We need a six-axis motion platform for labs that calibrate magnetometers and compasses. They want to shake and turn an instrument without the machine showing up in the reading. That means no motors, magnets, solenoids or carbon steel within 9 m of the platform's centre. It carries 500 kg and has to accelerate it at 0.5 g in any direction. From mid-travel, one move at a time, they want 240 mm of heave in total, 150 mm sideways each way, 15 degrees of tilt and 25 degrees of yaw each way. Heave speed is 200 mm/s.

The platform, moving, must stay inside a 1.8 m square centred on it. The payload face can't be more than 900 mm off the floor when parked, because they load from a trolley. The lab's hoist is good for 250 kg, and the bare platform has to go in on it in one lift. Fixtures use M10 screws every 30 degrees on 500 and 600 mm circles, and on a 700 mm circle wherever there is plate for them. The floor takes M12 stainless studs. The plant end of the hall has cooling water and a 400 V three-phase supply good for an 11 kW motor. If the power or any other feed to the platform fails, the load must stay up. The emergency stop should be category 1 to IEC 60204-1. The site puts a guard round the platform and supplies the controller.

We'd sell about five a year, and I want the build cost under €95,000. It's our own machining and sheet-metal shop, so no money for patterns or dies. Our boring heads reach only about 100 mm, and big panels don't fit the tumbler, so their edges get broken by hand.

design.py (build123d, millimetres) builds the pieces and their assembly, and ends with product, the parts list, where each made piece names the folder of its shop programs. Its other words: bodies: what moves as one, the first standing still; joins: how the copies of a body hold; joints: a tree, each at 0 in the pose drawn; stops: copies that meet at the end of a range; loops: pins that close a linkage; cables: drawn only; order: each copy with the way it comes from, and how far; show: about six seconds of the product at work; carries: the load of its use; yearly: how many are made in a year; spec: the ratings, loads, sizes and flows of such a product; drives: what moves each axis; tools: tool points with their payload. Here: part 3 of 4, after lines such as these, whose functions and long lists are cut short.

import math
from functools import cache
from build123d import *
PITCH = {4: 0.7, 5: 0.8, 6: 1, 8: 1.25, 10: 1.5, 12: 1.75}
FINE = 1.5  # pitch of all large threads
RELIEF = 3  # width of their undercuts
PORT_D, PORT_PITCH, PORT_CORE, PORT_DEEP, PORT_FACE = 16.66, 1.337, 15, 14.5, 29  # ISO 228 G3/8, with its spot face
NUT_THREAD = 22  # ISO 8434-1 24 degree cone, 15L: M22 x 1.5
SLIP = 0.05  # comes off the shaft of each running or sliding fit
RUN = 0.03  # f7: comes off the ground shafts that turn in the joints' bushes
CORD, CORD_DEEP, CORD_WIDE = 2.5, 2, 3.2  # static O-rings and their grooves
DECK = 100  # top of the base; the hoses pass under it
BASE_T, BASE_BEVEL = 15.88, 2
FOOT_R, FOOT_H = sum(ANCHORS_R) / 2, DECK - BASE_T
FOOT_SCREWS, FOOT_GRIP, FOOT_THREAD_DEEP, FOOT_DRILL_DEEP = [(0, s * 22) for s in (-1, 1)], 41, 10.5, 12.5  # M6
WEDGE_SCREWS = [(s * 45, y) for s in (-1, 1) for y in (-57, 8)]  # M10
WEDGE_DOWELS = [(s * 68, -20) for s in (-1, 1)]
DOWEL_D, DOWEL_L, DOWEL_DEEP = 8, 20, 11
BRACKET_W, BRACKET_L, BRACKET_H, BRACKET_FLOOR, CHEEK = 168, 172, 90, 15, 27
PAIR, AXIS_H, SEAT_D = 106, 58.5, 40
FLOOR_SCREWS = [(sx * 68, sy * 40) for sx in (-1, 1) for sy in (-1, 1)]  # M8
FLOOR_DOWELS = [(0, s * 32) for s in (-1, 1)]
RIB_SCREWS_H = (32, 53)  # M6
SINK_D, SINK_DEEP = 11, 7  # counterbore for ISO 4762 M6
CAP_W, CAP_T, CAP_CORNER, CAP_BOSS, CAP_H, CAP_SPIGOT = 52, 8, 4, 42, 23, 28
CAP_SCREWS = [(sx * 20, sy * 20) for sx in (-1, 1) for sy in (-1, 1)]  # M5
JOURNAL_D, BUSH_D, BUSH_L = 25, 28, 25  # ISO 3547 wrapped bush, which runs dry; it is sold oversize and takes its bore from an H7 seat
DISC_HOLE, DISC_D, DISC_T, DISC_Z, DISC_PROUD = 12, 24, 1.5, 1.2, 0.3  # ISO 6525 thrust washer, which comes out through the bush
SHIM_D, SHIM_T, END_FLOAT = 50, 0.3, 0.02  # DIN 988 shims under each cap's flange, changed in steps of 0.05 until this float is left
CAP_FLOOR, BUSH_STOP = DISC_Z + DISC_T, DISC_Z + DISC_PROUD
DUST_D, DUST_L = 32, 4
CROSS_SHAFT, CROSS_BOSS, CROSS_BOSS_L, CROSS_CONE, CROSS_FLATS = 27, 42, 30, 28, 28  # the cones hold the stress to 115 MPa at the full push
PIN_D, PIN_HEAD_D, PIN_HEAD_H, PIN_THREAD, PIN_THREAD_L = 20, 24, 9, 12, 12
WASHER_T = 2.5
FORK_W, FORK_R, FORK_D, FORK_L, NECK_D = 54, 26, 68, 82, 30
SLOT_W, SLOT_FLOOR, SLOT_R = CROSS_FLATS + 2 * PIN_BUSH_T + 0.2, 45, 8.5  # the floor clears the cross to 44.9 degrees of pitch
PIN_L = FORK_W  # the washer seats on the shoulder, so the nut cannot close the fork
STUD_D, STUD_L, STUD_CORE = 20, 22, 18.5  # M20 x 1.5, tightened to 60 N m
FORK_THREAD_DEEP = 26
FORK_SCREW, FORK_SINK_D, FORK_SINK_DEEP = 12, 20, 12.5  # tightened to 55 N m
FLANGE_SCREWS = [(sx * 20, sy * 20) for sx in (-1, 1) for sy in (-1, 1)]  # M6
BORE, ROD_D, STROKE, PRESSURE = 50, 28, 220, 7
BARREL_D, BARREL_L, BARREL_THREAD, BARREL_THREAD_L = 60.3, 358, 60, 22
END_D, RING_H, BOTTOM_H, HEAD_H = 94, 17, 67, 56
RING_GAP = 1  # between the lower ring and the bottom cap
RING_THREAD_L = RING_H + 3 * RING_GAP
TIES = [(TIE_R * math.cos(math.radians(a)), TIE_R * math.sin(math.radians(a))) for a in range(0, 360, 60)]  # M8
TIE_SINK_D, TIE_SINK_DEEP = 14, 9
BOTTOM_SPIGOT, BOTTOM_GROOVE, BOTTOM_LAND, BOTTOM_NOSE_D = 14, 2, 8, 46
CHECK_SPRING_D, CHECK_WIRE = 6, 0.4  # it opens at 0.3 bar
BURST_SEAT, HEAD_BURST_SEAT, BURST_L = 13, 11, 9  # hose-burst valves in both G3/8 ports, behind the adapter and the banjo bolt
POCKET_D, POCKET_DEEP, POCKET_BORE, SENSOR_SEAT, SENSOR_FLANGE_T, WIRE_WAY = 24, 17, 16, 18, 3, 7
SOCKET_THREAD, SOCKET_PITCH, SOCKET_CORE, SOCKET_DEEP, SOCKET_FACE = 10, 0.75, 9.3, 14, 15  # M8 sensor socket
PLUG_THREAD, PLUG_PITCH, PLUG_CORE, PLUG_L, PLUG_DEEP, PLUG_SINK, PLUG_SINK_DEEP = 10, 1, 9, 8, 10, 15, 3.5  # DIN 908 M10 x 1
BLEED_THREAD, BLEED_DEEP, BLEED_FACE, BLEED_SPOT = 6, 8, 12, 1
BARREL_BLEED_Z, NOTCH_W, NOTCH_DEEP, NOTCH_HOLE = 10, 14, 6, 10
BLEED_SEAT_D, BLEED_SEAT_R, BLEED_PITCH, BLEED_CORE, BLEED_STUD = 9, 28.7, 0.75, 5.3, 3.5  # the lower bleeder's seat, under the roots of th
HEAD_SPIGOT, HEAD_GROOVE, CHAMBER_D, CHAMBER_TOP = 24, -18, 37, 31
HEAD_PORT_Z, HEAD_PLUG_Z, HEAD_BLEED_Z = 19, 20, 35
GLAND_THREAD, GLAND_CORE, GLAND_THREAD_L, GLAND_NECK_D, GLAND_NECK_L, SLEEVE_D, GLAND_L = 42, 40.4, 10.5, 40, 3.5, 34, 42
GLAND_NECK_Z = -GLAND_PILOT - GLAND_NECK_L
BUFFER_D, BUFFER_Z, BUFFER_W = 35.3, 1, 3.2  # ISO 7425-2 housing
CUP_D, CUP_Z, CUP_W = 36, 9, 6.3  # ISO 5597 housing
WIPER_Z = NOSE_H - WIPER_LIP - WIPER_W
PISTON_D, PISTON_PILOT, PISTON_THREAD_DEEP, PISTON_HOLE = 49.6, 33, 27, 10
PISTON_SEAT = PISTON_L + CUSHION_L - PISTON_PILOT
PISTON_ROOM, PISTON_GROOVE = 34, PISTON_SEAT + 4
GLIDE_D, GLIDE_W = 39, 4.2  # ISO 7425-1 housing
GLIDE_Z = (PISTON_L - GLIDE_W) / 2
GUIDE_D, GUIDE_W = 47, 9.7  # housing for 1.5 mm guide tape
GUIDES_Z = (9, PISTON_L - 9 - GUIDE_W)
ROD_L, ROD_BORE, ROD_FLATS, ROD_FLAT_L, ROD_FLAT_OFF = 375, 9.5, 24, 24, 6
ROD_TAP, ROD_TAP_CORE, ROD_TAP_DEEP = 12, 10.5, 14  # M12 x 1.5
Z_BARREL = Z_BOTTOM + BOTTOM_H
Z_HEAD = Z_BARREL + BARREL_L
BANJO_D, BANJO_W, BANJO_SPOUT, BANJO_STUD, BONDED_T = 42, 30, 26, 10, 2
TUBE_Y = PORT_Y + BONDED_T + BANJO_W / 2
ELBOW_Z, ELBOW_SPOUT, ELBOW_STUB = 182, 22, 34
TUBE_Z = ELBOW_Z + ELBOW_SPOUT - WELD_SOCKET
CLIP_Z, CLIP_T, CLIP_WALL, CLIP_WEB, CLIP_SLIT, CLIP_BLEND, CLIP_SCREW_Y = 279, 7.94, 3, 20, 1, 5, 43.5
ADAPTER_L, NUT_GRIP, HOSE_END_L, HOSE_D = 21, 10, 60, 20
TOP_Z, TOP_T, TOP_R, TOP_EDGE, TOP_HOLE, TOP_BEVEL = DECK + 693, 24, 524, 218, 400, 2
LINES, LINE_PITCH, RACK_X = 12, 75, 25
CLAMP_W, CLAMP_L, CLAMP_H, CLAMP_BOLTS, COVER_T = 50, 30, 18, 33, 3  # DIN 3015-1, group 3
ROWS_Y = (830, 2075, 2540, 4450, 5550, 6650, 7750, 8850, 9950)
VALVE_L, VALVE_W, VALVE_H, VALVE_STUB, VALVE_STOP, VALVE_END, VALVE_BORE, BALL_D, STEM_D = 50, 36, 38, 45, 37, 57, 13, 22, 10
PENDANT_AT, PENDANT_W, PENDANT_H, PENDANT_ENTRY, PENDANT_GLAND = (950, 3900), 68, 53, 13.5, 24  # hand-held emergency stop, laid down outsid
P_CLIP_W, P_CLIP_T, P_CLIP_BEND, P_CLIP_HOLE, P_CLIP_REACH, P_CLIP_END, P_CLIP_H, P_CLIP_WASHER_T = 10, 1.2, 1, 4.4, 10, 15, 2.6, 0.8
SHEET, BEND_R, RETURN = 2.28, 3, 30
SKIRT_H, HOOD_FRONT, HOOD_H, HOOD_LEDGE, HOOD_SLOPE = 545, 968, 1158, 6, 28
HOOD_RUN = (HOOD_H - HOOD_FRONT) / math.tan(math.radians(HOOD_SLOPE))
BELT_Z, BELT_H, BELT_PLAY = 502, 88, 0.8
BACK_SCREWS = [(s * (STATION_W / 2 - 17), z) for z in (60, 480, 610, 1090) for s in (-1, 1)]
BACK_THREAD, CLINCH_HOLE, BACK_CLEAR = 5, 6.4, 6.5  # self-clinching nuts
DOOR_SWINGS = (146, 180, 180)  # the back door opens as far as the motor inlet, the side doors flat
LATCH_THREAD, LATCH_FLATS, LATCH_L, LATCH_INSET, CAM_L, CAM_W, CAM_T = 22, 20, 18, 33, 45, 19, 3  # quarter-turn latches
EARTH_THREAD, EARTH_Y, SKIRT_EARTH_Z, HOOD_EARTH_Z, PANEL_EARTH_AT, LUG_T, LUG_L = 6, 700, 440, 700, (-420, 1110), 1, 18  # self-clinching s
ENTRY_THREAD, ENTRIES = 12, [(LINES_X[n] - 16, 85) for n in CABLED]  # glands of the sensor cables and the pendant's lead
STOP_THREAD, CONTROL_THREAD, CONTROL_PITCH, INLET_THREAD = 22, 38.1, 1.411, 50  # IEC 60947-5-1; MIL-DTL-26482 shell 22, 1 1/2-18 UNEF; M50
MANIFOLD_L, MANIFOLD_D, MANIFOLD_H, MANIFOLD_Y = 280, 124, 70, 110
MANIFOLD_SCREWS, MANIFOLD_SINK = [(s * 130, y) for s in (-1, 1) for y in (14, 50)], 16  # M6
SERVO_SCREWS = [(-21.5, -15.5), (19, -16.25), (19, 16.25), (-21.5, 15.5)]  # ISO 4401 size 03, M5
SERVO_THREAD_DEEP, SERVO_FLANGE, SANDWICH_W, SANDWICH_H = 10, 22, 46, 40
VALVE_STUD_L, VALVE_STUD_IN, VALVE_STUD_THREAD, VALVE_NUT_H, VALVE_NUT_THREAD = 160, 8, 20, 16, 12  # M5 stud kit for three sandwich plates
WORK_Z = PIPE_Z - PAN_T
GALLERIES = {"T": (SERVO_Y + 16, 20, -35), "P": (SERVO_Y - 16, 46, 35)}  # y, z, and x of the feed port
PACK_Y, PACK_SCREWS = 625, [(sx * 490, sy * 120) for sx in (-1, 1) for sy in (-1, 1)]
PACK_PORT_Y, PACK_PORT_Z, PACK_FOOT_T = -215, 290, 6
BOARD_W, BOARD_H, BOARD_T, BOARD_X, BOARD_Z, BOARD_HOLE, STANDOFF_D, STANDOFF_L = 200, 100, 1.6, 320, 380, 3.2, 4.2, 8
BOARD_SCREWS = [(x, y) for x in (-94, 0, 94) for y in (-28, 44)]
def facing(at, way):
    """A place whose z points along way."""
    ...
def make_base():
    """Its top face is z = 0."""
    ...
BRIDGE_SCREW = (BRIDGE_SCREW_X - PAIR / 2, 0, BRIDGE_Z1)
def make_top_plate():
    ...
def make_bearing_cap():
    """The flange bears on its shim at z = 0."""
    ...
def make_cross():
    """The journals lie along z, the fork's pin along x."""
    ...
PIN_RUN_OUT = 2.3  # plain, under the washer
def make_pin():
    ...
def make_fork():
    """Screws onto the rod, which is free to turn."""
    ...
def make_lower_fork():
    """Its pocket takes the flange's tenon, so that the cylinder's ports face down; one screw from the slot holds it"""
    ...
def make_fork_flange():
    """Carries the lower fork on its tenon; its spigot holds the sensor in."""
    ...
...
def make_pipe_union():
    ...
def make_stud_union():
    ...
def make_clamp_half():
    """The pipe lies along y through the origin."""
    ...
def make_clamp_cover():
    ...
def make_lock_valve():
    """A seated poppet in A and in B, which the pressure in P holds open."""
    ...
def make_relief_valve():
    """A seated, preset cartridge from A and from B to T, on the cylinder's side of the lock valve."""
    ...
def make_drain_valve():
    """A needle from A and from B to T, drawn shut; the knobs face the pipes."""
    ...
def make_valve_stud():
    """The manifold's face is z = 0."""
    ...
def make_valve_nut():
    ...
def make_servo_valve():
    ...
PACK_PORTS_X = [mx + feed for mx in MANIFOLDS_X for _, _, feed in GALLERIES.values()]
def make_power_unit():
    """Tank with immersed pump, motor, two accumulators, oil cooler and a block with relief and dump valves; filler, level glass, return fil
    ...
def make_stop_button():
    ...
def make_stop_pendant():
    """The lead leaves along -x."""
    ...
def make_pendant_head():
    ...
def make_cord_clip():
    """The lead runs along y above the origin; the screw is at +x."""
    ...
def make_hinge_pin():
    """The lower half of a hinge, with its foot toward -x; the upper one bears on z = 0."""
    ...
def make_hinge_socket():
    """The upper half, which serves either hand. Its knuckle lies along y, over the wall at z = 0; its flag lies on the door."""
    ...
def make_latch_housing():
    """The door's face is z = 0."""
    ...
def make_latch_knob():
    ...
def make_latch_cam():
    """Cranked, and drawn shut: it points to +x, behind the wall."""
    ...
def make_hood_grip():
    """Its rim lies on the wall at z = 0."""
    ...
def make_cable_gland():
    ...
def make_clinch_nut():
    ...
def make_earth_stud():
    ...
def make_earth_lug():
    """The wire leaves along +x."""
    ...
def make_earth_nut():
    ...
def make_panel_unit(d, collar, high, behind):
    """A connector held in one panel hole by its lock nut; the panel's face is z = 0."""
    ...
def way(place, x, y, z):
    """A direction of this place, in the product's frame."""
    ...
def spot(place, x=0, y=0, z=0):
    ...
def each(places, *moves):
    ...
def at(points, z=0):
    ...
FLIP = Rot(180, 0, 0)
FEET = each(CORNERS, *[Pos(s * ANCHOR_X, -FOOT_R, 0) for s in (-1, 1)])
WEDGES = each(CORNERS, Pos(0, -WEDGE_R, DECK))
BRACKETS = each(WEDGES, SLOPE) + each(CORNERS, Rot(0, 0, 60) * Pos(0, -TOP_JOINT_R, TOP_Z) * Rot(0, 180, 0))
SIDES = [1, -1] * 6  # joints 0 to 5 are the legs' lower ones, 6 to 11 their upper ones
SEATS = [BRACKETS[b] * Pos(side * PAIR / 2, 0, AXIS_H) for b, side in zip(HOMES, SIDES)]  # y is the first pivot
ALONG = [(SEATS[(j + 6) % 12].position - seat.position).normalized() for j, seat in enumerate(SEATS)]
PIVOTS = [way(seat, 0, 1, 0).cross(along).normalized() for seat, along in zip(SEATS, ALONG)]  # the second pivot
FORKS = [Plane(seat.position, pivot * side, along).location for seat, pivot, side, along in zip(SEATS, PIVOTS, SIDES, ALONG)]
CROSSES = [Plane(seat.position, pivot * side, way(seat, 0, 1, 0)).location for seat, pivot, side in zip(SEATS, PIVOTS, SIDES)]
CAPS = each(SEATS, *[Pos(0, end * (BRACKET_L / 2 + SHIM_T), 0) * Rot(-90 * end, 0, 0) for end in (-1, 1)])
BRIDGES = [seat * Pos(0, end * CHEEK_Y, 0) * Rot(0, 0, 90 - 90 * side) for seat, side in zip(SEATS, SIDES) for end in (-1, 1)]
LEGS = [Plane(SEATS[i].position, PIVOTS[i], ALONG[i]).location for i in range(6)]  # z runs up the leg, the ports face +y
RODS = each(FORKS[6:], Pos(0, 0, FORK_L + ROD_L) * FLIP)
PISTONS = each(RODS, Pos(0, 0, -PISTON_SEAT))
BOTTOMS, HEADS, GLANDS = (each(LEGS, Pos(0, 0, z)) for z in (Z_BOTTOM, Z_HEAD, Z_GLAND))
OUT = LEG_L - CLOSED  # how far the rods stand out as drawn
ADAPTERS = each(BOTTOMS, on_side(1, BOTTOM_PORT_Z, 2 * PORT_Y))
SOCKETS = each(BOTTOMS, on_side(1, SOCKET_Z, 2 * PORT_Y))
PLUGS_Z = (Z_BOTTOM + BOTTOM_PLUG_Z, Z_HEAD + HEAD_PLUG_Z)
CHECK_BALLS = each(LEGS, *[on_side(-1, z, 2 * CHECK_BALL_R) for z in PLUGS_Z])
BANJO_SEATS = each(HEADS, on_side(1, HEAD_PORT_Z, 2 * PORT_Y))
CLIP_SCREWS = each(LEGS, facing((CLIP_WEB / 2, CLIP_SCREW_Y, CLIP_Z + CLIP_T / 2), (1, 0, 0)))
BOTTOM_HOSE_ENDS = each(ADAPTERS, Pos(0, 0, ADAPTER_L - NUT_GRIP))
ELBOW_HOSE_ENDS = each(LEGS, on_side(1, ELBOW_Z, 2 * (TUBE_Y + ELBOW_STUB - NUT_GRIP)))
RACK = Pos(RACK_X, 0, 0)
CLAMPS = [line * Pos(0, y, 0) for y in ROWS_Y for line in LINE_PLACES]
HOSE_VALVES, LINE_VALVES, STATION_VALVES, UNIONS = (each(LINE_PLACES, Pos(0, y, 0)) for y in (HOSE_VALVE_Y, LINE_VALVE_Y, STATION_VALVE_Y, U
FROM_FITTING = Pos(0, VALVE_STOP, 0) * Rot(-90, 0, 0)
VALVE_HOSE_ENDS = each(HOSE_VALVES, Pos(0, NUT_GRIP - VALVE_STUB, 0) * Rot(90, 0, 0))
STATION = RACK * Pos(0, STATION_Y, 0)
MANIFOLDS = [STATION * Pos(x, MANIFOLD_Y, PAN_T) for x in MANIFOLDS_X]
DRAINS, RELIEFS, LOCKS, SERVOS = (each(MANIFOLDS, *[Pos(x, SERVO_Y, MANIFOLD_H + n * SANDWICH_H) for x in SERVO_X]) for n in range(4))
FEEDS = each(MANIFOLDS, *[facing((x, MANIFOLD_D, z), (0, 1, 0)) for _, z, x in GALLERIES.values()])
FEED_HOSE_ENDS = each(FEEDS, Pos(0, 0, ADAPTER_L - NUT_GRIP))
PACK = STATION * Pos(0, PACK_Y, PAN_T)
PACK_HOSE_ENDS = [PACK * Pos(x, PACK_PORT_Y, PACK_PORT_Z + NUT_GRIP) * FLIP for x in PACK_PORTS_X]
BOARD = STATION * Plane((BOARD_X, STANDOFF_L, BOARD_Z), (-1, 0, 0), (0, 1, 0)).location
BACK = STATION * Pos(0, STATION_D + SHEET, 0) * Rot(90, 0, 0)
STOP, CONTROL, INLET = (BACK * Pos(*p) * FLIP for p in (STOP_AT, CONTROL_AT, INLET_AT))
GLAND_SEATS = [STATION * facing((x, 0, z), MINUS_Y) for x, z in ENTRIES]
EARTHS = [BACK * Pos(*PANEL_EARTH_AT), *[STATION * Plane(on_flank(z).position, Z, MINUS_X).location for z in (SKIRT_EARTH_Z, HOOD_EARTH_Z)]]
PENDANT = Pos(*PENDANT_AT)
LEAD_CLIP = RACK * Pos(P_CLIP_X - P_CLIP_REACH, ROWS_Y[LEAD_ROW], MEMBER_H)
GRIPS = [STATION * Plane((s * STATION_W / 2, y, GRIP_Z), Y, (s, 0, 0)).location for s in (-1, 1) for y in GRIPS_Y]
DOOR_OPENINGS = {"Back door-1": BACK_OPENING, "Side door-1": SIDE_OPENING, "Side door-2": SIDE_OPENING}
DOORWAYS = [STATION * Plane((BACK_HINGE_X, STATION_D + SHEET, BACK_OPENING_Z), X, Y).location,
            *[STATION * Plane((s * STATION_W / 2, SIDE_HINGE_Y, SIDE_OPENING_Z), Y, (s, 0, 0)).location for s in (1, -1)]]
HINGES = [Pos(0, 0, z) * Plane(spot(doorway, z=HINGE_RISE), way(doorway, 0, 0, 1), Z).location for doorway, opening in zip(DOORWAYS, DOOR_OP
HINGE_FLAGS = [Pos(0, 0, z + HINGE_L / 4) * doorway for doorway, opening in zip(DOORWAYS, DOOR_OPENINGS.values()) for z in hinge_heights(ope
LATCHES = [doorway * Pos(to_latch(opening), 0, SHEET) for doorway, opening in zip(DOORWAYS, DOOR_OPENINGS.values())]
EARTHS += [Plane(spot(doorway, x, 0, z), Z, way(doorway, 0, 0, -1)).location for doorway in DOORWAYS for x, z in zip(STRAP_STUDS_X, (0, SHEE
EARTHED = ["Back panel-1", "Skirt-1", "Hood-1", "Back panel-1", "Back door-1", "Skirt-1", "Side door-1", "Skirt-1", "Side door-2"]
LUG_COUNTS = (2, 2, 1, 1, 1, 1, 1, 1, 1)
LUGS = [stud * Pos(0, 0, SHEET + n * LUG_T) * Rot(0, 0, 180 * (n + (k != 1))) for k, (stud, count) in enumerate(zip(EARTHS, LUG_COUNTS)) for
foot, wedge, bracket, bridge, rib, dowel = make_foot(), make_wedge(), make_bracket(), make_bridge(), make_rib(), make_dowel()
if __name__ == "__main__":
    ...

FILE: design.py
    cap, cross, pin, fork, lower_fork, fork_flange = make_bearing_cap(), make_cross(), make_pin(), make_fork(), make_lower_fork(), make_fork_flange()
    journal_bush, thrust_disc, dust_seal = make_journal_bush(), make_ring(DISC_HOLE, DISC_D, DISC_T), make_lip_seal(JOURNAL_D - RUN, DUST_D, DUST_L)
    thrust_shim, pin_bush, pin_washer, pin_nut = make_ring(SEAT_D, SHIM_D, SHIM_T), make_pin_bush(), make_ring(13, 24, WASHER_T), make_nut(PIN_THREAD, 18, 6)
    bottom_cap, barrel, lower_ring, upper_ring, head = make_bottom_cap(), make_barrel(), make_lower_ring(), make_upper_ring(), make_head()
    gland, piston, rod, rod_plug = make_gland(), make_piston(), make_rod(), make_rod_plug()
    spigot_ring, gland_ring, piston_ring, sensor_ring = make_o_ring(SPIGOT_GROOVE_D, CORD), make_o_ring(GLAND_NECK_D - 1, CORD), make_o_ring(ROD_D - 1, CORD), make_o_ring(SENSOR_GROOVE[0], 2)
    piston_seal, guide_ring = make_glide_seal(BORE, GLIDE_D, 2.8, GLIDE_W - 0.2, 3.4), make_ring(GUIDE_D, BORE - SLIP, GUIDE_W - 0.2)
    buffer_seal, rod_seal, wiper = make_glide_seal(ROD_D - SLIP, BUFFER_D, 1.7, BUFFER_W - 0.2, 2.5), make_lip_seal(ROD_D - SLIP, CUP_D, CUP_W - 0.6), make_wiper()
    probe, slider, sensor_socket, sensor_plug = make_sensor_probe(), make_sensor_slider(), make_sensor_socket(), make_sensor_plug()
    check_ball, check_spring, check_plug = make_check_ball(), tube(CHECK_SPRING_D, CHECK_WIRE, CHECK_SPRING_L), make_plug(PLUG_THREAD, PLUG_L, 14, 3, 5)
    bleeder, ring_bleeder, adapter, hose_end = make_bleeder(), make_ring_bleeder(), make_port_adapter(), make_hose_end()
    side_tube, tube_clip, clip_nut, elbow = make_side_tube(), make_tube_clip(), make_nut(4, 7, 3.2), make_elbow()
    banjo, banjo_bolt, bonded_seal = make_banjo(), make_banjo_bolt(), make_ring(17.3, 23.8, BONDED_T)
    member, clamp_half, clamp_cover, clamp_bolt = make_cross_member(), make_clamp_half(), make_clamp_cover(), make_clamp_bolt()
    near_pipe, far_pipe, stub_pipe, pipe_union, stud_union = make_near_pipe(), make_far_pipe(), make_stub_pipe(), make_pipe_union(), make_stud_union()
    hose_valve, pipe_valve, lever = make_valve_body(hose=True), make_valve_body(), make_valve_lever()
    manifold, servo_valve, lock_valve, burst_valve, gallery_plug = make_manifold(), make_servo_valve(), make_lock_valve(), make_burst_valve(), make_plug(PORT_D, 12, 22, 3, 8)
    relief_valve, drain_valve, valve_stud, valve_nut = make_relief_valve(), make_drain_valve(), make_valve_stud(), make_valve_nut()
    side_door, hinge_pin, hinge_socket, hood_grip = make_side_door(), make_hinge_pin(), make_hinge_socket(), make_hood_grip()
    latch_housing, latch_knob, latch_cam, latch_nut = make_latch_housing(), make_latch_knob(), make_latch_cam(), make_nut(LATCH_THREAD, 27, 5)
    standoff, board_screw, panel_screw = make_ring(3, STANDOFF_D, STANDOFF_L), make_pan_screw(3, 6, 5.6, 2.4), make_pan_screw(BACK_THREAD, 10, 9.5, 3.7)

    cable_gland, gland_nut, clinch_nut = make_cable_gland(), make_nut(ENTRY_THREAD, 15, 2.8), make_clinch_nut()
    earth_stud, earth_lug, earth_nut, screw = make_earth_stud(), make_earth_lug(), make_earth_nut(), make_socket_screw

    assembly = Compound(children=[
        Pos(0, 0, DECK) * make_base(),  # Base-1
        *[p * foot for p in FEET],  # Foot
        *[p * screw(6, 50) for p in each(each(FEET, *at(FOOT_SCREWS, FOOT_H - FOOT_GRIP)), FLIP)],  # Foot screw
        *[p * wedge for p in WEDGES],  # Wedge
        *[p * screw(10, 35) for p in each(each(WEDGES, *at(WEDGE_SCREWS, -BASE_T)), FLIP)],  # Wedge screw
        *[p * dowel for p in each(WEDGES, *at(WEDGE_DOWELS, -DOWEL_L / 2))],  # Wedge dowel
        Pos(0, 0, TOP_Z) * make_top_plate(),  # Top plate-1
        *[p * bracket for p in BRACKETS],  # Bracket
        *[p * dowel for p in each(BRACKETS, *at(FLOOR_DOWELS, -DOWEL_L / 2))],  # Bracket dowel
        *[p * screw(8, 30) for p in each(BRACKETS, *at(FLOOR_SCREWS, BRACKET_FLOOR))],  # Bracket screw
        *[p * rib for p in each(BRACKETS, Pos(0, 0, BRACKET_FLOOR))],  # Rib
        *[p * screw(6, 35) for p in each(BRACKETS, *[on_side(end, z, BRACKET_L - 2 * SINK_DEEP) for end in (-1, 1) for z in RIB_SCREWS_H])],  # Rib screw
        *[p * bridge for p in BRIDGES],  # Bridge
        *[p * screw(6, 25) for p in each(BRIDGES, Pos(*BRIDGE_SCREW) * Pos(0, 0, -SINK_DEEP))],  # Bridge screw
        *[p * cap for p in CAPS],  # Bearing cap
        *[p * thrust_shim for p in each(CAPS, Pos(0, 0, -SHIM_T))],  # Thrust shim
        *[p * thrust_disc for p in each(CAPS, Pos(0, 0, DISC_Z))],  # Thrust disc
        *[p * journal_bush for p in each(CAPS, Pos(0, 0, BUSH_STOP - BUSH_L))],  # Journal bush
        *[p * dust_seal for p in each(CAPS, Pos(0, 0, -CAP_SPIGOT))],  # Dust seal
        *[p * screw(5, 20) for p in each(CAPS, *at(CAP_SCREWS, CAP_T))],  # Cap screw
        *[p * cross for p in CROSSES],  # Cross
        *[p * pin_bush for p in each(CROSSES, *[facing((s * CROSS_FLATS / 2, 0, 0), (s, 0, 0)) for s in (-1, 1)])],  # Pin bush
        *[p * fork for p in FORKS[6:]],  # Fork
        *[p * lower_fork for p in FORKS[:6]],  # Lower fork
        *[p * screw(FORK_SCREW, 35) for p in each(LEGS, Pos(0, 0, SLOT_FLOOR + FORK_SINK_DEEP) * FLIP)],  # Fork screw
        *[p * pin for p in each(FORKS, facing((FORK_W / 2, 0, 0), (1, 0, 0)))],  # Pin
        *[p * pin_washer for p in each(FORKS, facing((-FORK_W / 2, 0, 0), (-1, 0, 0)))],  # Pin washer
        *[p * pin_nut for p in each(FORKS, facing((-FORK_W / 2 - WASHER_T, 0, 0), (-1, 0, 0)))],  # Pin nut
        *[p * fork_flange for p in each(LEGS, Pos(0, 0, FORK_L))],  # Fork flange
        *[p * screw(6, 20) for p in each(each(LEGS, *at(FLANGE_SCREWS, FORK_L)), FLIP)],  # Flange screw
        *[p * bottom_cap for p in BOTTOMS],  # Bottom cap
        *[p * barrel for p in each(LEGS, Pos(0, 0, Z_BARREL))],  # Barrel
        *[p * lower_ring for p in each(LEGS, Pos(0, 0, Z_BARREL + RING_GAP))],  # Lower ring
        *[p * upper_ring for p in each(HEADS, FLIP)],  # Upper ring
        *[p * head for p in HEADS],  # Head
        *[p * screw(8, 70) for p in each(each(BOTTOMS, *at(TIES, TIE_SINK_DEEP)), FLIP)],  # Bottom screw
        *[p * screw(8, 70) for p in each(HEADS, *at(TIES, HEAD_H))],  # Head screw
        *[p * spigot_ring for p in each(LEGS, *[Pos(0, 0, z + CORD_WIDE / 2) for z in (Z_BARREL + BOTTOM_GROOVE, Z_HEAD + HEAD_GROOVE)])],  # Barrel O-ring
        *[p * gland for p in GLANDS],  # Gland
        *[p * gland_ring for p in each(GLANDS, Pos(0, 0, GLAND_NECK_Z + GLAND_NECK_L / 2))],  # Gland O-ring
        *[p * buffer_seal for p in each(GLANDS, Pos(0, 0, BUFFER_Z + BUFFER_W / 2))],  # Buffer seal
        *[p * rod_seal for p in each(GLANDS, Pos(0, 0, CUP_Z + CUP_W) * FLIP)],  # Rod seal
        *[p * wiper for p in each(GLANDS, Pos(0, 0, WIPER_Z))],  # Wiper
        *[p * rod for p in RODS],  # Rod
        *[p * rod_plug for p in each(RODS, Pos(0, 0, ROD_L + STUD_L))],  # Rod plug
        *[p * piston for p in PISTONS],  # Piston
        *[p * piston_ring for p in each(PISTONS, Pos(0, 0, PISTON_GROOVE + CORD_WIDE / 2))],  # Piston O-ring
        *[p * piston_seal for p in each(PISTONS, Pos(0, 0, GLIDE_Z + GLIDE_W / 2))],  # Piston seal
        *[p * guide_ring for p in each(PISTONS, *[Pos(0, 0, z + 0.1) for z in GUIDES_Z])],  # Guide ring
        *[p * probe for p in each(BOTTOMS, Pos(0, 0, POCKET_DEEP))],  # Sensor probe
        *[p * sensor_ring for p in each(BOTTOMS, Pos(0, 0, POCKET_DEEP + SENSOR_GROOVE[1] + SENSOR_GROOVE[2] / 2))],  # Sensor O-ring
        *[p * slider for p in each(RODS, Pos(0, 0, -STUD_L) * FLIP)],  # Sensor slider
        *[p * sensor_socket for p in SOCKETS],  # Sensor socket
        *[p * sensor_plug for p in SOCKETS],  # Sensor plug
        *[p * check_ball for p in CHECK_BALLS],  # Check ball
        *[p * check_spring for p in each(CHECK_BALLS, Pos(0, 0, CHECK_SPRING_Z))],  # Check spring
        *[p * check_plug for p in each(LEGS, *[on_side(-1, z, END_D - 2 * PLUG_SINK_DEEP) for z in PLUGS_Z])],  # Check plug
        *[p * bleeder for p in each(HEADS, on_side(-1, HEAD_BLEED_Z, END_D - 2 * BLEED_SPOT))],  # Bleeder
        *[p * ring_bleeder for p in each(LEGS, on_side(-1, Z_BARREL + BARREL_BLEED_Z, 2 * BLEED_SEAT_R))],  # Ring bleeder
        *[p * side_tube for p in each(LEGS, Pos(0, TUBE_Y, TUBE_Z))],  # Side tube
        *[p * banjo for p in each(HEADS, Pos(0, TUBE_Y, HEAD_PORT_Z))],  # Banjo
        *[p * bonded_seal for p in each(BANJO_SEATS, Pos(0, 0, 0), Pos(0, 0, BANJO_GRIP - BONDED_T))],  # Bonded seal
        *[p * banjo_bolt for p in each(BANJO_SEATS, Pos(0, 0, BANJO_GRIP))],  # Banjo bolt
        *[p * elbow for p in each(LEGS, Pos(0, TUBE_Y, ELBOW_Z))],  # Elbow
        *[p * tube_clip for p in each(LEGS, Pos(0, 0, CLIP_Z), Pos(0, 0, CLIP_Z + CLIP_T) * Rot(0, 180, 0))],  # Tube clip
        *[p * screw(4, 25) for p in CLIP_SCREWS],  # Clip screw
        *[p * clip_nut for p in each(CLIP_SCREWS, Pos(0, 0, -CLIP_WEB) * FLIP)],  # Clip nut
        *[p * burst_valve for p in each(ADAPTERS, Pos(0, 0, -BURST_SEAT))],  # Burst valve
        *[p * burst_valve for p in each(BANJO_SEATS, Pos(0, 0, -HEAD_BURST_SEAT))],  # Head burst valve
        *[p * adapter for p in ADAPTERS + FEEDS],  # Port adapter
        *[p * hose_end for p in BOTTOM_HOSE_ENDS + ELBOW_HOSE_ENDS + VALVE_HOSE_ENDS + FEED_HOSE_ENDS + PACK_HOSE_ENDS],  # Hose end
        *[RACK * Pos(0, y, 0) * member for y in ROWS_Y],  # Cross member
        RACK * Pos(0, (ROWS_Y[1] + ROWS_Y[2]) / 2, 0) * make_drip_tray(),  # Drip tray-1
        *[p * clamp_half for p in CLAMPS + each(CLAMPS, FLIP)],  # Clamp half
        *[p * clamp_cover for p in each(CLAMPS, Pos(0, 0, CLAMP_H))],  # Clamp cover
        *[p * clamp_bolt for p in each(CLAMPS, *[Pos(s * CLAMP_BOLTS / 2, 0, CLAMP_H + COVER_T) for s in (-1, 1)])],  # Clamp bolt
        *[p * near_pipe for p in each(HOSE_VALVES, FROM_FITTING)],  # Near pipe
        *[p * far_pipe for p in each(LINE_VALVES + UNIONS, FROM_FITTING)],  # Far pipe
        *[p * stub_pipe for p in each(STATION_VALVES, FROM_FITTING)],  # Stub pipe
        *[p * pipe_union for p in UNIONS],  # Pipe union
        *[p * hose_valve for p in HOSE_VALVES],  # Hose valve
        *[p * lever for p in HOSE_VALVES],  # Hose valve lever
        *[p * pipe_valve for p in LINE_VALVES],  # Line valve
        *[p * lever for p in LINE_VALVES],  # Line valve lever
        *[p * pipe_valve for p in STATION_VALVES],  # Station valve
        *[p * lever for p in STATION_VALVES],  # Station valve lever
        STATION * make_pan(),  # Pan-1
        STATION * make_skirt(),  # Skirt-1
        STATION * Pos(0, 0, BELT_Z) * make_belt(),  # Belt-1
        STATION * make_hood(),  # Hood-1
        STATION * Pos(0, HOOD_LEDGE + HOOD_RUN, HOOD_H) * make_lid(),  # Lid-1
        *[p * hood_grip for p in GRIPS],  # Hood grip
        BACK * make_back_panel(),  # Back panel-1
        DOORWAYS[0] * Pos(0, 0, SHEET) * FLIP * make_back_door(),  # Back door-1
        *[p * side_door for p in DOORWAYS[1:]],  # Side door
        *[p * hinge_pin for p in HINGES],  # Hinge pin
        *[p * hinge_socket for p in HINGE_FLAGS],  # Hinge socket
        *[p * latch_housing for p in LATCHES],  # Latch housing
        *[p * latch_nut for p in each(LATCHES, Pos(0, 0, -SHEET) * FLIP)],  # Latch nut
        *[p * latch_knob for p in LATCHES],  # Latch knob
        *[p * latch_cam for p in LATCHES],  # Latch cam
        *[BACK * p * FLIP * panel_screw for p in at(BACK_SCREWS)],  # Panel screw
        *[STATION * p * Pos(0, 0, -SHEET) * FLIP * clinch_nut for p in on_back(BACK_SCREWS)],  # Clinch nut
        *[p * earth_stud for p in EARTHS],  # Earth stud
        *[p * earth_lug for p in LUGS],  # Earth lug
        *[p * Pos(0, 0, SHEET + count * LUG_T) * earth_nut for p, count in zip(EARTHS, LUG_COUNTS)],  # Earth nut
        *[p * cable_gland for p in GLAND_SEATS],  # Cable gland
        *[p * gland_nut for p in each(GLAND_SEATS, Pos(0, 0, -SHEET) * FLIP)],  # Cable gland nut
        *[p * manifold for p in MANIFOLDS],  # Manifold
        *[p * screw(6, 60) for p in each(MANIFOLDS, *at(MANIFOLD_SCREWS, MANIFOLD_H - MANIFOLD_SINK))],  # Manifold screw
        *[p * gallery_plug for p in each(MANIFOLDS, *[facing((s * MANIFOLD_L / 2, y, z), (s, 0, 0)) for s in (-1, 1) for y, z, _ in GALLERIES.values()])],  # Gallery plug
        *[p * stud_union for p in each(MANIFOLDS, *[Pos(x, 0, WORK_Z) * Rot(90, 0, 0) for x, _ in WORK_PORTS])],  # Stud union
        *[p * drain_valve for p in DRAINS],  # Drain valve
        *[p * relief_valve for p in RELIEFS],  # Relief valve
        *[p * lock_valve for p in LOCKS],  # Lock valve
        *[p * servo_valve for p in SERVOS],  # Servo valve
        *[p * valve_stud for p in each(DRAINS, *at(SERVO_SCREWS))],  # Valve stud
        *[p * valve_nut for p in each(SERVOS, *at(SERVO_SCREWS, SERVO_FLANGE))],  # Valve nut
        PACK * make_power_unit(),  # Power unit-1
        *[PACK * p * screw(6, 12) for p in at(PACK_SCREWS, PACK_FOOT_T)],  # Power unit screw
        BOARD * make_interface_board(),  # Interface board-1
        *[BOARD * p * standoff for p in at(BOARD_SCREWS, -STANDOFF_L)],  # Standoff
        *[BOARD * p * board_screw for p in at(BOARD_SCREWS, BOARD_T)],  # Board screw
        STOP * make_stop_button(),  # Stop button-1
        PENDANT * make_stop_pendant(),  # Stop pendant-1
        PENDANT * Pos(0, 0, PENDANT_H) * make_pendant_head(),  # Pendant head-1
        LEAD_CLIP * make_cord_clip(),  # Cord clip-1
        LEAD_CLIP * Pos(P_CLIP_REACH, 0, P_CLIP_H) * make_ring(4.3, 9, P_CLIP_WASHER_T),  # Cord clip washer-1
        LEAD_CLIP * Pos(P_CLIP_REACH, 0, P_CLIP_H + P_CLIP_WASHER_T) * screw(4, 12),  # Cord clip screw-1
        CONTROL * make_panel_unit(CONTROL_THREAD, 50.8, 12, 25),  # Control socket-1
        INLET * make_panel_unit(INLET_THREAD, 70, 50, 35),  # Motor inlet-1
        STOP * Pos(0, 0, -SHEET) * FLIP * make_nut(STOP_THREAD, 27, 6),  # Stop nut-1
        CONTROL * Pos(0, 0, -SHEET) * FLIP * make_nut(CONTROL_THREAD, 42.9, 3.2),  # Control nut-1
        INLET * Pos(0, 0, -SHEET) * FLIP * make_nut(INLET_THREAD, 60, 6),  # Inlet nut-1
    ])

# ---------------------------------------------------------------- product

def named(piece, first, count=1):
    """The names of count copies, from the copy with this index on."""
    return [f"{piece}-{first + n + 1}" for n in range(count)]


def share(owner, counts):
    """The copies that belong to this one of several like owners, each of which has so many of each piece."""
    return [name for piece, count in counts.items() for name in named(piece, owner * count, count)]


def thread(male, d, pitch, start, end, axis=2):
    return {"male": male, "d": d, "pitch": pitch, "from": [start * (k == axis) for k in range(3)], "to": [end * (k == axis) for k in range(3)]}


def made(folder, material, finish, *threads):
    return {"folder": folder, "material": material, "finish": finish, **({"threads": list(threads)} if threads else {})}


def bought(name, material, finish, grams, *threads, **more):
    return {"bought": name, "material": material, "finish": finish, "grams": grams, **({"threads": list(threads)} if threads else {}), **more}


def standard(name, finish="stainless steel"):
    return {"bought": name, "material": STAINLESS, "finish": finish}


ALUMINIUM, SHEET_ALUMINIUM, STAINLESS, BRONZE, STEEL = "aluminium 6061-T6", "aluminium 5052-H32", "stainless steel 316", "phosphor bronze", "mild steel S235"
ORANGE, YELLOW, BLACK, DARK, GREY = "#f26a35 paint", "#f0b012 paint", "blackened steel", "#4b5054 paint", "#727b80 paint"
SENSOR = "in-cylinder conductive-plastic linear potentiometer, 250 mm stroke, 10 kOhm, 10 V, 350 bar, slider free to turn in its nut"
VALVE = "high-pressure ball valve DN13, 316 stainless, 315 bar, {} lever, {}"
HOSE_VALVE, LINE_VALVE, STATION_VALVE = VALVE.format("red", "M22 x 1.5 cone and 3/4 in cutting ring"), VALVE.format("black", "3/4 in cutting rings"), VALVE.format("red", "3/4 in cutting rings")
BURST_VALVE = "hose-burst valve cartridge G3/8, stainless, 350 bar, shuts at {} L/min of outflow"
PIPE_CLAMP = "pipe clamp DIN 3015-1 group 3 for 19 mm pipe, two body halves and cover plate"
CABLE_GLAND = "nickel-plated EMC cable gland M12 x 1.5 with lock nut, drawn tight on a 4 mm cable and its screen"
DOOR_HINGE = "weld-on lift-off hinge with a flag for overlay doors, knuckle 10 x 50, either hand, 18 kg a pair"
DOOR_LATCH = "quarter-turn latch M22 with lockable wing knob, cam 45, detents at both ends"
STOP_PENDANT = "emergency stop switch in a 68 x 68 box with cable gland, 40 mm head, twist release, 2 NC, 24 V 2 A"
PORT_STUD = thread(True, PORT_D, PORT_PITCH, 0, -12)

# Screws, nuts and dowels are A4-70. Every thread on the platform that is not a port or bleeder, the rings', glands' and studs' too, is locked with
# medium-strength compound, which also keeps stainless from galling; it is not listed under joins
pieces = {
    "Base": made("base", ALUMINIUM, DARK),
    "Foot": made("foot", ALUMINIUM, DARK),
    "Wedge": made("wedge", ALUMINIUM, YELLOW),
    "Bracket": made("bracket", ALUMINIUM, YELLOW),
    "Bridge": made("bridge", ALUMINIUM, YELLOW),
    "Rib": made("rib", ALUMINIUM, YELLOW),
    "Top plate": made("top_plate", ALUMINIUM, "aluminium"),
    "Bearing cap": made("bearing_cap", ALUMINIUM, "#232427 anodised"),
    "Cross": made("cross", STAINLESS, BLACK),
    "Pin": made("pin", STAINLESS, BLACK, thread(True, PIN_THREAD, PITCH[PIN_THREAD], -PIN_L - PIN_RUN_OUT, -PIN_L - PIN_THREAD_L)),
    "Fork": made("fork", STAINLESS, BLACK, thread(False, STUD_D, FINE, FORK_L, FORK_L - FORK_THREAD_DEEP)),
    "Lower fork": made("lower_fork", STAINLESS, BLACK),
    "Fork flange": made("fork_flange", STAINLESS, BLACK),
    "Bottom cap": made("bottom_cap", STAINLESS, ORANGE),
    "Barrel": made("barrel", STAINLESS, ORANGE, thread(True, BARREL_THREAD, FINE, 0, RING_THREAD_L), thread(True, BARREL_THREAD, FINE, BARREL_L - RING_THREAD_L, BARREL_L)),
    "Lower ring": made("lower_ring", STAINLESS, ORANGE, thread(False, BARREL_THREAD, FINE, 0, RING_H)),
    "Upper ring": made("upper_ring", STAINLESS, ORANGE, thread(False, BARREL_THREAD, FINE, 0, RING_H)),
    "Head": made("head", STAINLESS, ORANGE, thread(False, GLAND_THREAD, FINE, GLAND_THREAD_TOP, GLAND_THREAD_END)),
    "Gland": made("gland", BRONZE, ORANGE, thread(True, GLAND_THREAD, FINE, GLAND_NECK_Z, GLAND_NECK_Z - GLAND_THREAD_L)),
    "Piston": made("piston", BRONZE, "bronze", thread(False, STUD_D, FINE, PISTON_SEAT, PISTON_SEAT - PISTON_THREAD_DEEP)),
    "Rod": made("rod", STAINLESS, "chrome", thread(True, STUD_D, FINE, -RELIEF, -STUD_L), thread(True, STUD_D, FINE, ROD_L + RELIEF, ROD_L + STUD_L)),
    "Side tube": made("side_tube", STAINLESS, BLACK),
    "Tube clip": made("tube_clip", ALUMINIUM, "#8c8880 anodised aluminium"),
    "Near pipe": made("near_pipe", STAINLESS, "stainless steel"),
    "Far pipe": made("far_pipe", STAINLESS, "stainless steel"),
    "Stub pipe": made("stub_pipe", STAINLESS, "stainless steel"),
    "Cross member": made("cross_member", ALUMINIUM, "#5c6366 paint"),
    "Drip tray": made("drip_tray", SHEET_ALUMINIUM, GREY),
    "Pan": made("pan", STEEL, GREY),
    "Skirt": made("skirt", STEEL, GREY),
    "Belt": made("belt", STEEL, DARK),
    "Hood": made("hood", STEEL, GREY),
    "Lid": made("lid", STEEL, "white paint"),
    "Back panel": made("back_panel", STEEL, GREY),
    "Back door": made("back_door", STEEL, GREY),
    "Side door": made("side_door", STEEL, GREY),
    "Manifold": made("manifold", ALUMINIUM, "aluminium"),
    "Interface board": made("interface_board", "FR4", "green"),
    "Foot screw": standard("ISO4762 M6x50"),
    "Wedge screw": standard("ISO4762 M10x35"),
    "Wedge dowel": standard("ISO2338 8x20"),
    "Bracket dowel": standard("ISO2338 8x20"),
    "Bracket screw": standard("ISO4762 M8x30", BLACK),
    "Rib screw": standard("ISO4762 M6x35", BLACK),
    "Bridge screw": standard("ISO4762 M6x25", BLACK),
    "Cap screw": standard("ISO4762 M5x20", BLACK),
    "Fork screw": standard("ISO4762 M12x35"),
    "Flange screw": standard("ISO4762 M6x20", BLACK),
    "Bottom screw": standard("ISO4762 M8x70"),
    "Head screw": standard("ISO4762 M8x70", ORANGE),
    "Clip screw": standard("ISO4762 M4x25"),
    "Clip nut": standard("ISO4032 M4"),
    "Pin washer": standard("ISO7089 M12", BLACK),
    "Pin nut": standard("ISO4035 M12", BLACK),
    "Clamp bolt": standard("ISO4017 M6x50"),
    "Manifold screw": standard("ISO4762 M6x60"),
    "Power unit screw": standard("ISO4762 M6x12"),
    "Cord clip screw": standard("ISO4762 M4x12"),
    "Cord clip washer": standard("ISO7089 M4"),
    "Cord clip": bought("nylon P-clip 4 mm, 10 wide, M4, black", "PA6", "black plastic", 0.55, flexible=True),
    "Panel screw": {"bought": "ISO7045 M5x10"},
    "Clinch nut": {"bought": "CLINCH M5"},
    "Earth stud": {"bought": "STUD M6x16"},
    "Earth lug": bought("bare crimp ring terminal M6, 4-6 mm2", "copper", "tin", 2),
    "Earth nut": bought("serrated flange nut DIN 6923 M6", STEEL, "zinc steel", 3, thread(False, EARTH_THREAD, PITCH[EARTH_THREAD], 0, 6)),
    "Hinge pin": bought(DOOR_HINGE, STEEL, GREY, 20),
    "Hinge socket": bought(DOOR_HINGE, STEEL, GREY, 20),
    "Latch housing": bought(DOOR_LATCH, "zinc", "black paint", 40, thread(True, LATCH_THREAD, FINE, 0, -LATCH_L)),
    "Latch nut": bought(DOOR_LATCH, STEEL, "zinc steel", 9, thread(False, LATCH_THREAD, FINE, 0, 5)),
    "Latch knob": bought(DOOR_LATCH, "zinc", "black paint", 90),
    "Latch cam": bought(DOOR_LATCH, STEEL, "zinc steel", 33),
    "Hood grip": bought("weld-in recessed handle 120 x 45, pressed steel, 50 kg", STEEL, GREY, 185),
    "Cable gland": bought(CABLE_GLAND, "brass", "nickel", 15, thread(True, ENTRY_THREAD, FINE, 0, -6)),
    "Cable gland nut": bought(CABLE_GLAND, "brass", "nickel", 1.5, thread(False, ENTRY_THREAD, FINE, 0, 2.8)),
    "Board screw": {"bought": "ISO7045 M3x6"},
    "Standoff": {"bought": "STANDOFF M3x8"},
    "Journal bush": bought("bronze-backed PTFE wrapped bush ISO 3547, 25 x 28 x 25", BRONZE, "bronze", 25),
    "Thrust disc": bought("bronze-backed PTFE thrust washer ISO 6525, 12 x 24 x 1.5", BRONZE, "bronze", 4.1),
    "Thrust shim": bought("shim ring DIN 988, 40 x 50 x 0.3, stainless", STAINLESS, "stainless steel", 1.7),
    "Pin bush": bought("bronze-backed PTFE flanged bush ISO 3547, 20 x 23 x 11.5, flange 30", BRONZE, "bronze", 13),
    "Dust seal": bought("springless rotary dust seal 25 x 32 x 4, without steel insert", "rubber NBR", "black rubber", 1.5),
    "Barrel O-ring": {"bought": "ORING 46x2.5", "material": "rubber NBR"},
    "Gland O-ring": {"bought": "ORING 39x2.5", "material": "rubber NBR"},
    "Piston O-ring": {"bought": "ORING 27x2.5", "material": "rubber NBR"},
    "Sensor O-ring": {"bought": "ORING 14.8x2", "material": "rubber NBR"},
    "Piston seal": bought("hydraulic piston seal 50 x 39 x 4.2, PTFE glide ring on a nitrile ring, 400 bar", "rubber NBR", "blue", 5),
    "Guide ring": bought("PTFE guide tape 9.7 x 1.5, cut for a 50 mm bore", "PTFE", "#3a8fa0 plastic", 5, flexible=True),
    "Buffer seal": bought("hydraulic rod buffer seal 28 x 35.3 x 3.2, PTFE step ring on a nitrile ring, 400 bar", "rubber NBR", "black rubber", 2),
    "Rod seal": bought("hydraulic rod seal 28 x 36 x 5.7, nitrile u-cup, 160 bar", "rubber NBR", "black rubber", 3.5),
    "Wiper": bought("snap-in rod wiper seal ISO 6195 type A, 28 x 36 x 5", "rubber NBR", "#777b7e plastic", 2.5),
    "Rod plug": bought("taper screw plug DIN906 M12x1.5, stainless, hexagon socket 6", STAINLESS, "stainless steel", 7, thread(True, ROD_TAP, FINE, 0, -10)),
    "Check ball": standard("BALL 8"),
    "Check spring": bought("compression spring 0.4 x 6, free length 10, 5 active coils, 0.25 N/mm, stainless", STAINLESS, "stainless steel", 0.12),
    "Check plug": bought("screw plug DIN908 M10x1 with captive seal, stainless, hexagon socket 5", STAINLESS, "stainless steel", 7, thread(True, PLUG_THREAD, PLUG_PITCH, 0, -PLUG_L)),
    "Gallery plug": bought("screw plug DIN908 G3/8 with captive seal, hexagon socket 8", STEEL, "zinc steel", 26, PORT_STUD),
    "Bleeder": bought("bleed valve M6 with captive seal, stainless", STAINLESS, "#cfc8b0 stainless steel", 7, thread(True, BLEED_THREAD, PITCH[BLEED_THREAD], 0, -6)),
    "Ring bleeder": bought("long bleed valve M6 x 0.75 with captive seal, stainless", STAINLESS, "#cfc8b0 stainless steel", 11, thread(True, BLEED_THREAD, BLEED_PITCH, 0, -BLEED_STUD)),
    "Burst valve": bought(BURST_VALVE.format(35), STAINLESS, "stainless steel", 14, thread(True, PORT_D, PORT_PITCH, 0, -BURST_L)),
    "Head burst valve": bought(BURST_VALVE.format(24), STAINLESS, "stainless steel", 14, thread(True, PORT_D, PORT_PITCH, 0, -BURST_L)),
    "Sensor probe": bought(SENSOR, "titanium grade 2", "stainless steel", 75),

    "Sensor slider": bought(SENSOR, "brass", "brass", 10, thread(True, ROD_TAP, FINE, 0, -11)),
    "Sensor socket": bought("circular connector M8 A, 3 pins, keyed panel socket, 60 V, 3 A", "brass", "black plastic", 7,
                            thread(True, SOCKET_THREAD, SOCKET_PITCH, 0, -12), thread(False, 8, 1, 3, -4)),
    "Sensor plug": bought("circular cable plug M8 A, 3 pins, keyed, straight, 60 V, 3 A", "PA6", "black plastic", 6, thread(True, 8, 1, 3, -3.5)),
    "Port adapter": bought("straight stud fitting G3/8 to M22 x 1.5 cone, with captive seal, stainless, 315 bar", STAINLESS, BLACK, 62,
                           PORT_STUD, thread(True, NUT_THREAD, FINE, 9, ADAPTER_L)),
    "Hose end": bought("crimped hose fitting DN12 with swivel nut M22 x 1.5 and O-ring cone, stainless, 160 bar", STAINLESS, "#cfcab8 stainless steel", 150, thread(False, NUT_THREAD, FINE, 0, NUT_GRIP)),
    "Banjo": bought("weld-on banjo fitting G3/8 for 16 mm tube, stainless, 160 bar", STAINLESS, BLACK, 210),
    "Banjo bolt": bought("banjo bolt G3/8, stainless", STAINLESS, BLACK, 95, thread(True, PORT_D, PORT_PITCH, -BANJO_GRIP + 2, -BANJO_GRIP - BANJO_STUD)),
    "Bonded seal": bought("bonded seal G 3/8, 17.3 x 23.8 x 2, stainless and nitrile, 400 bar", STAINLESS, BLACK, 2.5),
    "Elbow": bought("weld-on elbow fitting, 16 mm tube to M22 x 1.5 cone, stainless, 160 bar", STAINLESS, BLACK, 110, thread(True, NUT_THREAD, FINE, ELBOW_STUB - NUT_GRIP - 2, ELBOW_STUB, 1)),
    "Clamp half": bought(PIPE_CLAMP, "PP", "#1d6b55 plastic", 9),
    "Clamp cover": bought(PIPE_CLAMP, STAINLESS, "stainless steel", 32),
    "Pipe union": bought("straight cutting-ring union fitting for 3/4 in tube, stainless, 315 bar", STAINLESS, "stainless steel", 330),
    "Stud union": bought("cutting-ring stud fitting G3/8 for 3/4 in tube, with captive seal, 315 bar", STAINLESS, "stainless steel", 135, PORT_STUD),
    "Hose valve": bought(HOSE_VALVE, STAINLESS, BLACK, 640, thread(True, NUT_THREAD, FINE, NUT_GRIP + 2 - VALVE_STUB, -VALVE_STUB, 1)),
    "Hose valve lever": bought(HOSE_VALVE, "aluminium", "#c2184b paint", 90),
    "Line valve": bought(LINE_VALVE, STAINLESS, BLACK, 690),
    "Line valve lever": bought(LINE_VALVE, "aluminium", "#2a2a2c paint", 90),
    "Station valve": bought(STATION_VALVE, STAINLESS, BLACK, 690),
    "Station valve lever": bought(STATION_VALVE, "aluminium", "#8c2445 paint", 90),
    "Valve stud": bought("stud M5 x 160, class 10.9, from the mounting kit for ISO 4401-03 sandwich valves", "steel", BLACK, 24, thread(True, 5, PITCH[5], 0, -VALVE_STUD_IN),
                         thread(True, 5, PITCH[5], VALVE_STUD_L - VALVE_STUD_IN - VALVE_STUD_THREAD, VALVE_STUD_L - VALVE_STUD_IN)),
    "Valve nut": bought("round nut M5, 8.5 x 16, hexagon socket 4, for the studs of sandwich valves", "steel", BLACK, 4.8, thread(False, 5, PITCH[5], 0, VALVE_NUT_THREAD)),
    "Drain valve": bought("double needle let-down valve, ISO 4401-03 sandwich plate with port seals, A to T and B to T, lockable knobs, 5 L/min, 315 bar", "steel", "zinc steel", 1250),
    "Relief valve": bought("double port relief valve, ISO 4401-03 sandwich plate with port seals, A to T and B to T, seated, set to 90 bar, 30 L/min, 315 bar", "steel", "zinc steel", 1250),
    "Lock valve": bought("double pilot-operated check valve, ISO 4401-03 sandwich plate with port seals, opened from P above 30 bar, 50 L/min, 315 bar", "steel", "zinc steel", 1300),
    "Servo valve": bought("direct-drive servo valve ISO 4401-03 with amplifier and port seals, 40 L/min, 24 V 1.2 A, +-10 V into 100 kOhm, shut without power", "steel", "#26292c paint", 2500),
    "Power unit": bought("hydraulic power unit 400 V 11 kW, variable pump 80 L/min at 70 bar, 130 L tank, two 10 L accumulators, 12 kW water-cooled oil cooler, filter, relief and 24 V dump valve, "
                         "filler, level glass, gauge, pressure sensor, and level, temperature and filter switches",
                         "steel", "#2f5f9a paint", 255000,
                         *[{"male": True, "d": NUT_THREAD, "pitch": FINE, "from": [x, PACK_PORT_Y, PACK_PORT_Z], "to": [x, PACK_PORT_Y, PACK_PORT_Z + NUT_GRIP + 2]} for x in PACK_PORTS_X]),
    "Stop button": bought("emergency stop button 22 mm, 40 mm head, twist release, 2 NC, 24 V 2 A", "PA6", "red plastic", 56, thread(True, STOP_THREAD, FINE, 0, -13)),
    "Stop pendant": bought(STOP_PENDANT, "ABS", "yellow plastic", 125),
    "Pendant head": bought(STOP_PENDANT, "PA6", "red plastic", 28),
    "Control socket": bought("keyed jam-nut panel connector MIL-DTL-26482, shell 22, 55 poles, 7.5 A a pin", "aluminium", "nickel", 60, thread(True, CONTROL_THREAD, CONTROL_PITCH, 0, -14)),
    "Motor inlet": bought("keyed panel inlet connector, 3 poles and earth, 400 V 32 A", "PA6", "red plastic", 220, thread(True, INLET_THREAD, FINE, 0, -14)),
    "Stop nut": bought("lock nut M22 x 1.5, 27 across flats", "PA6", "grey plastic", 4, thread(False, STOP_THREAD, FINE, 0, 6)),
    "Control nut": bought("jam nut 1 1/2-18 UNEF, 42.9 across flats", "aluminium", "nickel", 4, thread(False, CONTROL_THREAD, CONTROL_PITCH, 0, 3.2)),
    "Inlet nut": bought("thin lock nut M50 x 1.5, 60 across flats", "brass", "nickel", 55, thread(False, INLET_THREAD, FINE, 0, 6)),
}

# What belongs to a bracket, to a joint and to a leg, and how many of each
IN_BRACKET = {"Bracket": 1, "Bracket dowel": 2, "Bracket screw": 4, "Rib": 1, "Rib screw": 4}
IN_SEAT = {"Bridge": 2, "Bridge screw": 2, "Bearing cap": 2, "Thrust shim": 2, "Thrust disc": 2, "Journal bush": 2, "Dust seal": 2, "Cap screw": 8}
IN_CROSS = {"Cross": 1, "Pin bush": 2}
IN_FORK = {"Pin": 1, "Pin washer": 1, "Pin nut": 1}
IN_ROD = {"Fork": 1, "Rod": 1, "Rod plug": 1, "Piston": 1, "Piston O-ring": 1, "Piston seal": 1, "Guide ring": 2, "Sensor slider": 1}
IN_BARREL = {"Lower fork": 1, "Fork screw": 1, "Fork flange": 1, "Flange screw": 4, "Bottom cap": 1, "Barrel": 1, "Lower ring": 1, "Upper ring": 1, "Head": 1, "Bottom screw": 6, "Head screw": 6,
             "Barrel O-ring": 2, "Gland": 1, "Gland O-ring": 1, "Buffer seal": 1, "Rod seal": 1, "Wiper": 1, "Sensor probe": 1, "Sensor O-ring": 1, "Sensor socket": 1,
             "Sensor plug": 1, "Check ball": 2, "Check spring": 2, "Check plug": 2, "Bleeder": 1, "Ring bleeder": 1, "Side tube": 1, "Banjo": 1, "Bonded seal": 2, "Banjo bolt": 1,
             "Elbow": 1, "Tube clip": 2, "Clip screw": 1, "Clip nut": 1, "Burst valve": 1, "Head burst valve": 1, "Port adapter": 1, "Hose end": 1}
VALVE_ROWS = {"Hose valve": HOSE_VALVES, "Line valve": LINE_VALVES, "Station valve": STATION_VALVES}

bodies = {"base": ["Base-1"], "platform": ["Top plate-1", *[n for b in range(3, 6) for n in share(b, IN_BRACKET)], *[n for j in range(6, 12) for n in share(j, IN_SEAT)]]}
joints, loops, stops, drives = [], [], [], []
# However the strokes are mixed, the pistons stop before any joint does (81 degrees of roll, 41 of pitch) and short of every singular pose: the resting payload
# then puts 3.1 kN into a leg at most. The legs and joints can crush a hand, so the platform runs behind the site's guard.
ROLL, PITCH_SWING = (-30, 83), 44  # what a joint can do, from square to its bracket; roll counts away from the neighbouring leg
PUSH, PULL = (round(PRESSURE * math.pi / 4 * (BORE ** 2 - d ** 2), -2) for d in (0, ROD_D))


def swings(j):
    """The ranges of a joint's roll and pitch from the pose as drawn, for the leg against its bracket."""
    roll = math.degrees(math.atan2(SIDES[j] * ALONG[j].dot(way(SEATS[j], 1, 0, 0)), ALONG[j].dot(way(SEATS[j], 0, 0, 1))))
    pitch = -math.degrees(math.asin(ALONG[j].dot(way(SEATS[j], 0, 1, 0))))
    return [round(a - roll) for a in ROLL], [round(s * PITCH_SWING - pitch) for s in (-1, 1)]


def hinge(name, on, moves, place, axis, span):
    return {"name": name, "type": "hinge", "on": on, "moves": moves, "at": place.position, "axis": axis, "range": span}


for i in range(6):
    n, j = i + 1, i + 6
    bodies[f"lower cross {n}"], bodies[f"upper cross {n}"] = share(i, IN_CROSS), share(j, IN_CROSS)
    bodies[f"barrel {n}"] = share(i, IN_BARREL) + share(i, IN_FORK) + named("Hose end", j)
    bodies[f"rod {n}"] = share(i, IN_ROD) + share(j, IN_FORK)
    joints += [hinge(f"lower roll {n}", "base", f"lower cross {n}", SEATS[i], way(SEATS[i], 0, SIDES[i], 0), swings(i)[0]),
               hinge(f"lower pitch {n}", f"lower cross {n}", f"barrel {n}", SEATS[i], PIVOTS[i], swings(i)[1]),
               {"name": f"leg {n}", "type": "turn-slide", "on": f"barrel {n}", "moves": f"rod {n}", "at": GLANDS[i].position, "axis": ALONG[i],
                "range": {"slide": [-OUT, STROKE - OUT]}},  # the rod turns freely
               hinge(f"upper pitch {n}", f"rod {n}", f"upper cross {n}", SEATS[j], -PIVOTS[j], swings(j)[1])]
    if i == 0:
        joints.append(hinge("upper roll 1", "upper cross 1", "platform", SEATS[j], way(SEATS[j], 0, -SIDES[j], 0), swings(j)[0]))
    else:
        loops += [{"between": [f"upper cross {n}", "platform"], "at": SEATS[j].position, "axis": way(SEATS[j], 0, 1, 0)},
                  {"type": "slot", "between": ["platform", f"upper cross {n}"], "at": spot(SEATS[j], y=BRACKET_L / 2), "along": way(SEATS[j], 0, 1, 0), "axis": way(SEATS[j], 1, 0, 0)}]
    stops += [{"joint": f"leg {n}.slide", "at": -OUT, "between": [f"Piston-{n}", f"Bottom cap-{n}"]},
              {"joint": f"leg {n}.slide", "at": STROKE - OUT, "between": [f"Piston-{n}", f"Head-{n}"]}]
    drives.append({"joint": f"leg {n}.slide", "by": [f"Barrel-{n}", f"Piston-{n}"], "rated": PULL, "peak": PUSH, "speed": 200})  # peak is the push; it pulls with no more than rated
for valve, places in VALVE_ROWS.items():
    for n, place in enumerate(places, 1):
        bodies[f"{valve.lower()} lever {n}"] = [f"{valve} lever-{n}"]
        joints.append({**hinge(f"{valve.lower()} {n}", "base", f"{valve.lower()} lever {n}", place, [-1, 0, 0], [0, 90]), "holds_by": [f"{valve} lever-{n}", f"{valve}-{n}"]})
for d, leaf in enumerate(DOOR_OPENINGS):
    n, stud = d + 1, EARTHED.index(leaf)
    bodies[f"door {n}"] = [leaf, *share(d, {"Hinge socket": 2, "Latch housing": 1, "Latch nut": 1}), f"Earth stud-{stud + 1}", f"Earth nut-{stud + 1}", *named("Earth lug", sum(LUG_COUNTS[:stud]))]
    bodies[f"latch {n}"] = share(d, {"Latch knob": 1, "Latch cam": 1})
    joints += [{**hinge(f"door {n}", "base", f"door {n}", HINGES[2 * d], way(DOORWAYS[d], 0, -1, 0), [0, DOOR_SWINGS[d]]), "after": {f"latch {n}": 90}, "holds_by": "hand", "lifts_off": True},
               {**hinge(f"latch {n}", f"door {n}", f"latch {n}", LATCHES[d], way(LATCHES[d], 0, 0, 1), [0, 90]), "holds_by": [f"Latch knob-{n}", f"Latch housing-{n}"]}]

joins = [[f"Wedge dowel-{d + 1}", "Base-1", "press"] for d in range(6)]
joins += [[f"Bracket dowel-{d + 1}", f"Wedge-{d // 2 + 1}" if d < 6 else "Top plate-1", "press"] for d in range(12)]
joins += [[f"{piece}-{c + 1}", f"Bearing cap-{c + 1}", "press"] for c in range(24) for piece in ("Journal bush", "Dust seal")]
joins += [[f"Pin bush-{b + 1}", f"Cross-{b // 2 + 1}", "press"] for b in range(24)]
joins += [[f"Pin-{j + 1}", fork_name, "press"] for j, fork_name in enumerate(named("Lower fork", 0, 6) + named("Fork", 0, 6))]
for n in range(1, 7):  # the side tube is TIG welded into both fittings
    joins += [[f"Side tube-{n}", f"Banjo-{n}", "weld"], [f"Side tube-{n}", f"Elbow-{n}", "weld"]]
for n in range(1, LINES + 1):
    run = [f"Hose valve-{n}", f"Near pipe-{n}", f"Line valve-{n}", f"Far pipe-{n}", f"Pipe union-{n}", f"Far pipe-{n + LINES}", f"Station valve-{n}", f"Stub pipe-{n}", f"Stud union-{n}"]
    joins += [[a, b, "crimp"] for a, b in zip(run, run[1:])]
joins += [["Drip tray-1", f"Cross member-{n}", "weld"] for n in (2, 3)]  # TIG seams, here and on the station
joins += [["Skirt-1", "Pan-1", "weld"], ["Belt-1", "Skirt-1", "weld"], ["Lid-1", "Hood-1", "weld"], *[[name, "Hood-1", "weld"] for name in named("Hood grip", 0, len(GRIPS))]]
for d, leaf in enumerate(DOOR_OPENINGS):
    joins += [[name, sheet, "weld"] for piece, sheet in (("Hinge pin", "Skirt-1" if d else "Back panel-1"), ("Hinge socket", leaf)) for name in named(piece, 2 * d, 2)]
joins += [[name, "Skirt-1", "press"] for name in named("Standoff", 0, len(BOARD_SCREWS))]  # these, the nuts and the studs clinch themselves into the sheet
joins += [[f"Clinch nut-{n}", "Skirt-1" if z < SKIRT_H else "Hood-1", "press"] for n, (_, z) in enumerate(BACK_SCREWS, 1)]
joins += [[f"Earth stud-{n}", sheet, "press"] for n, sheet in enumerate(EARTHED, 1)]
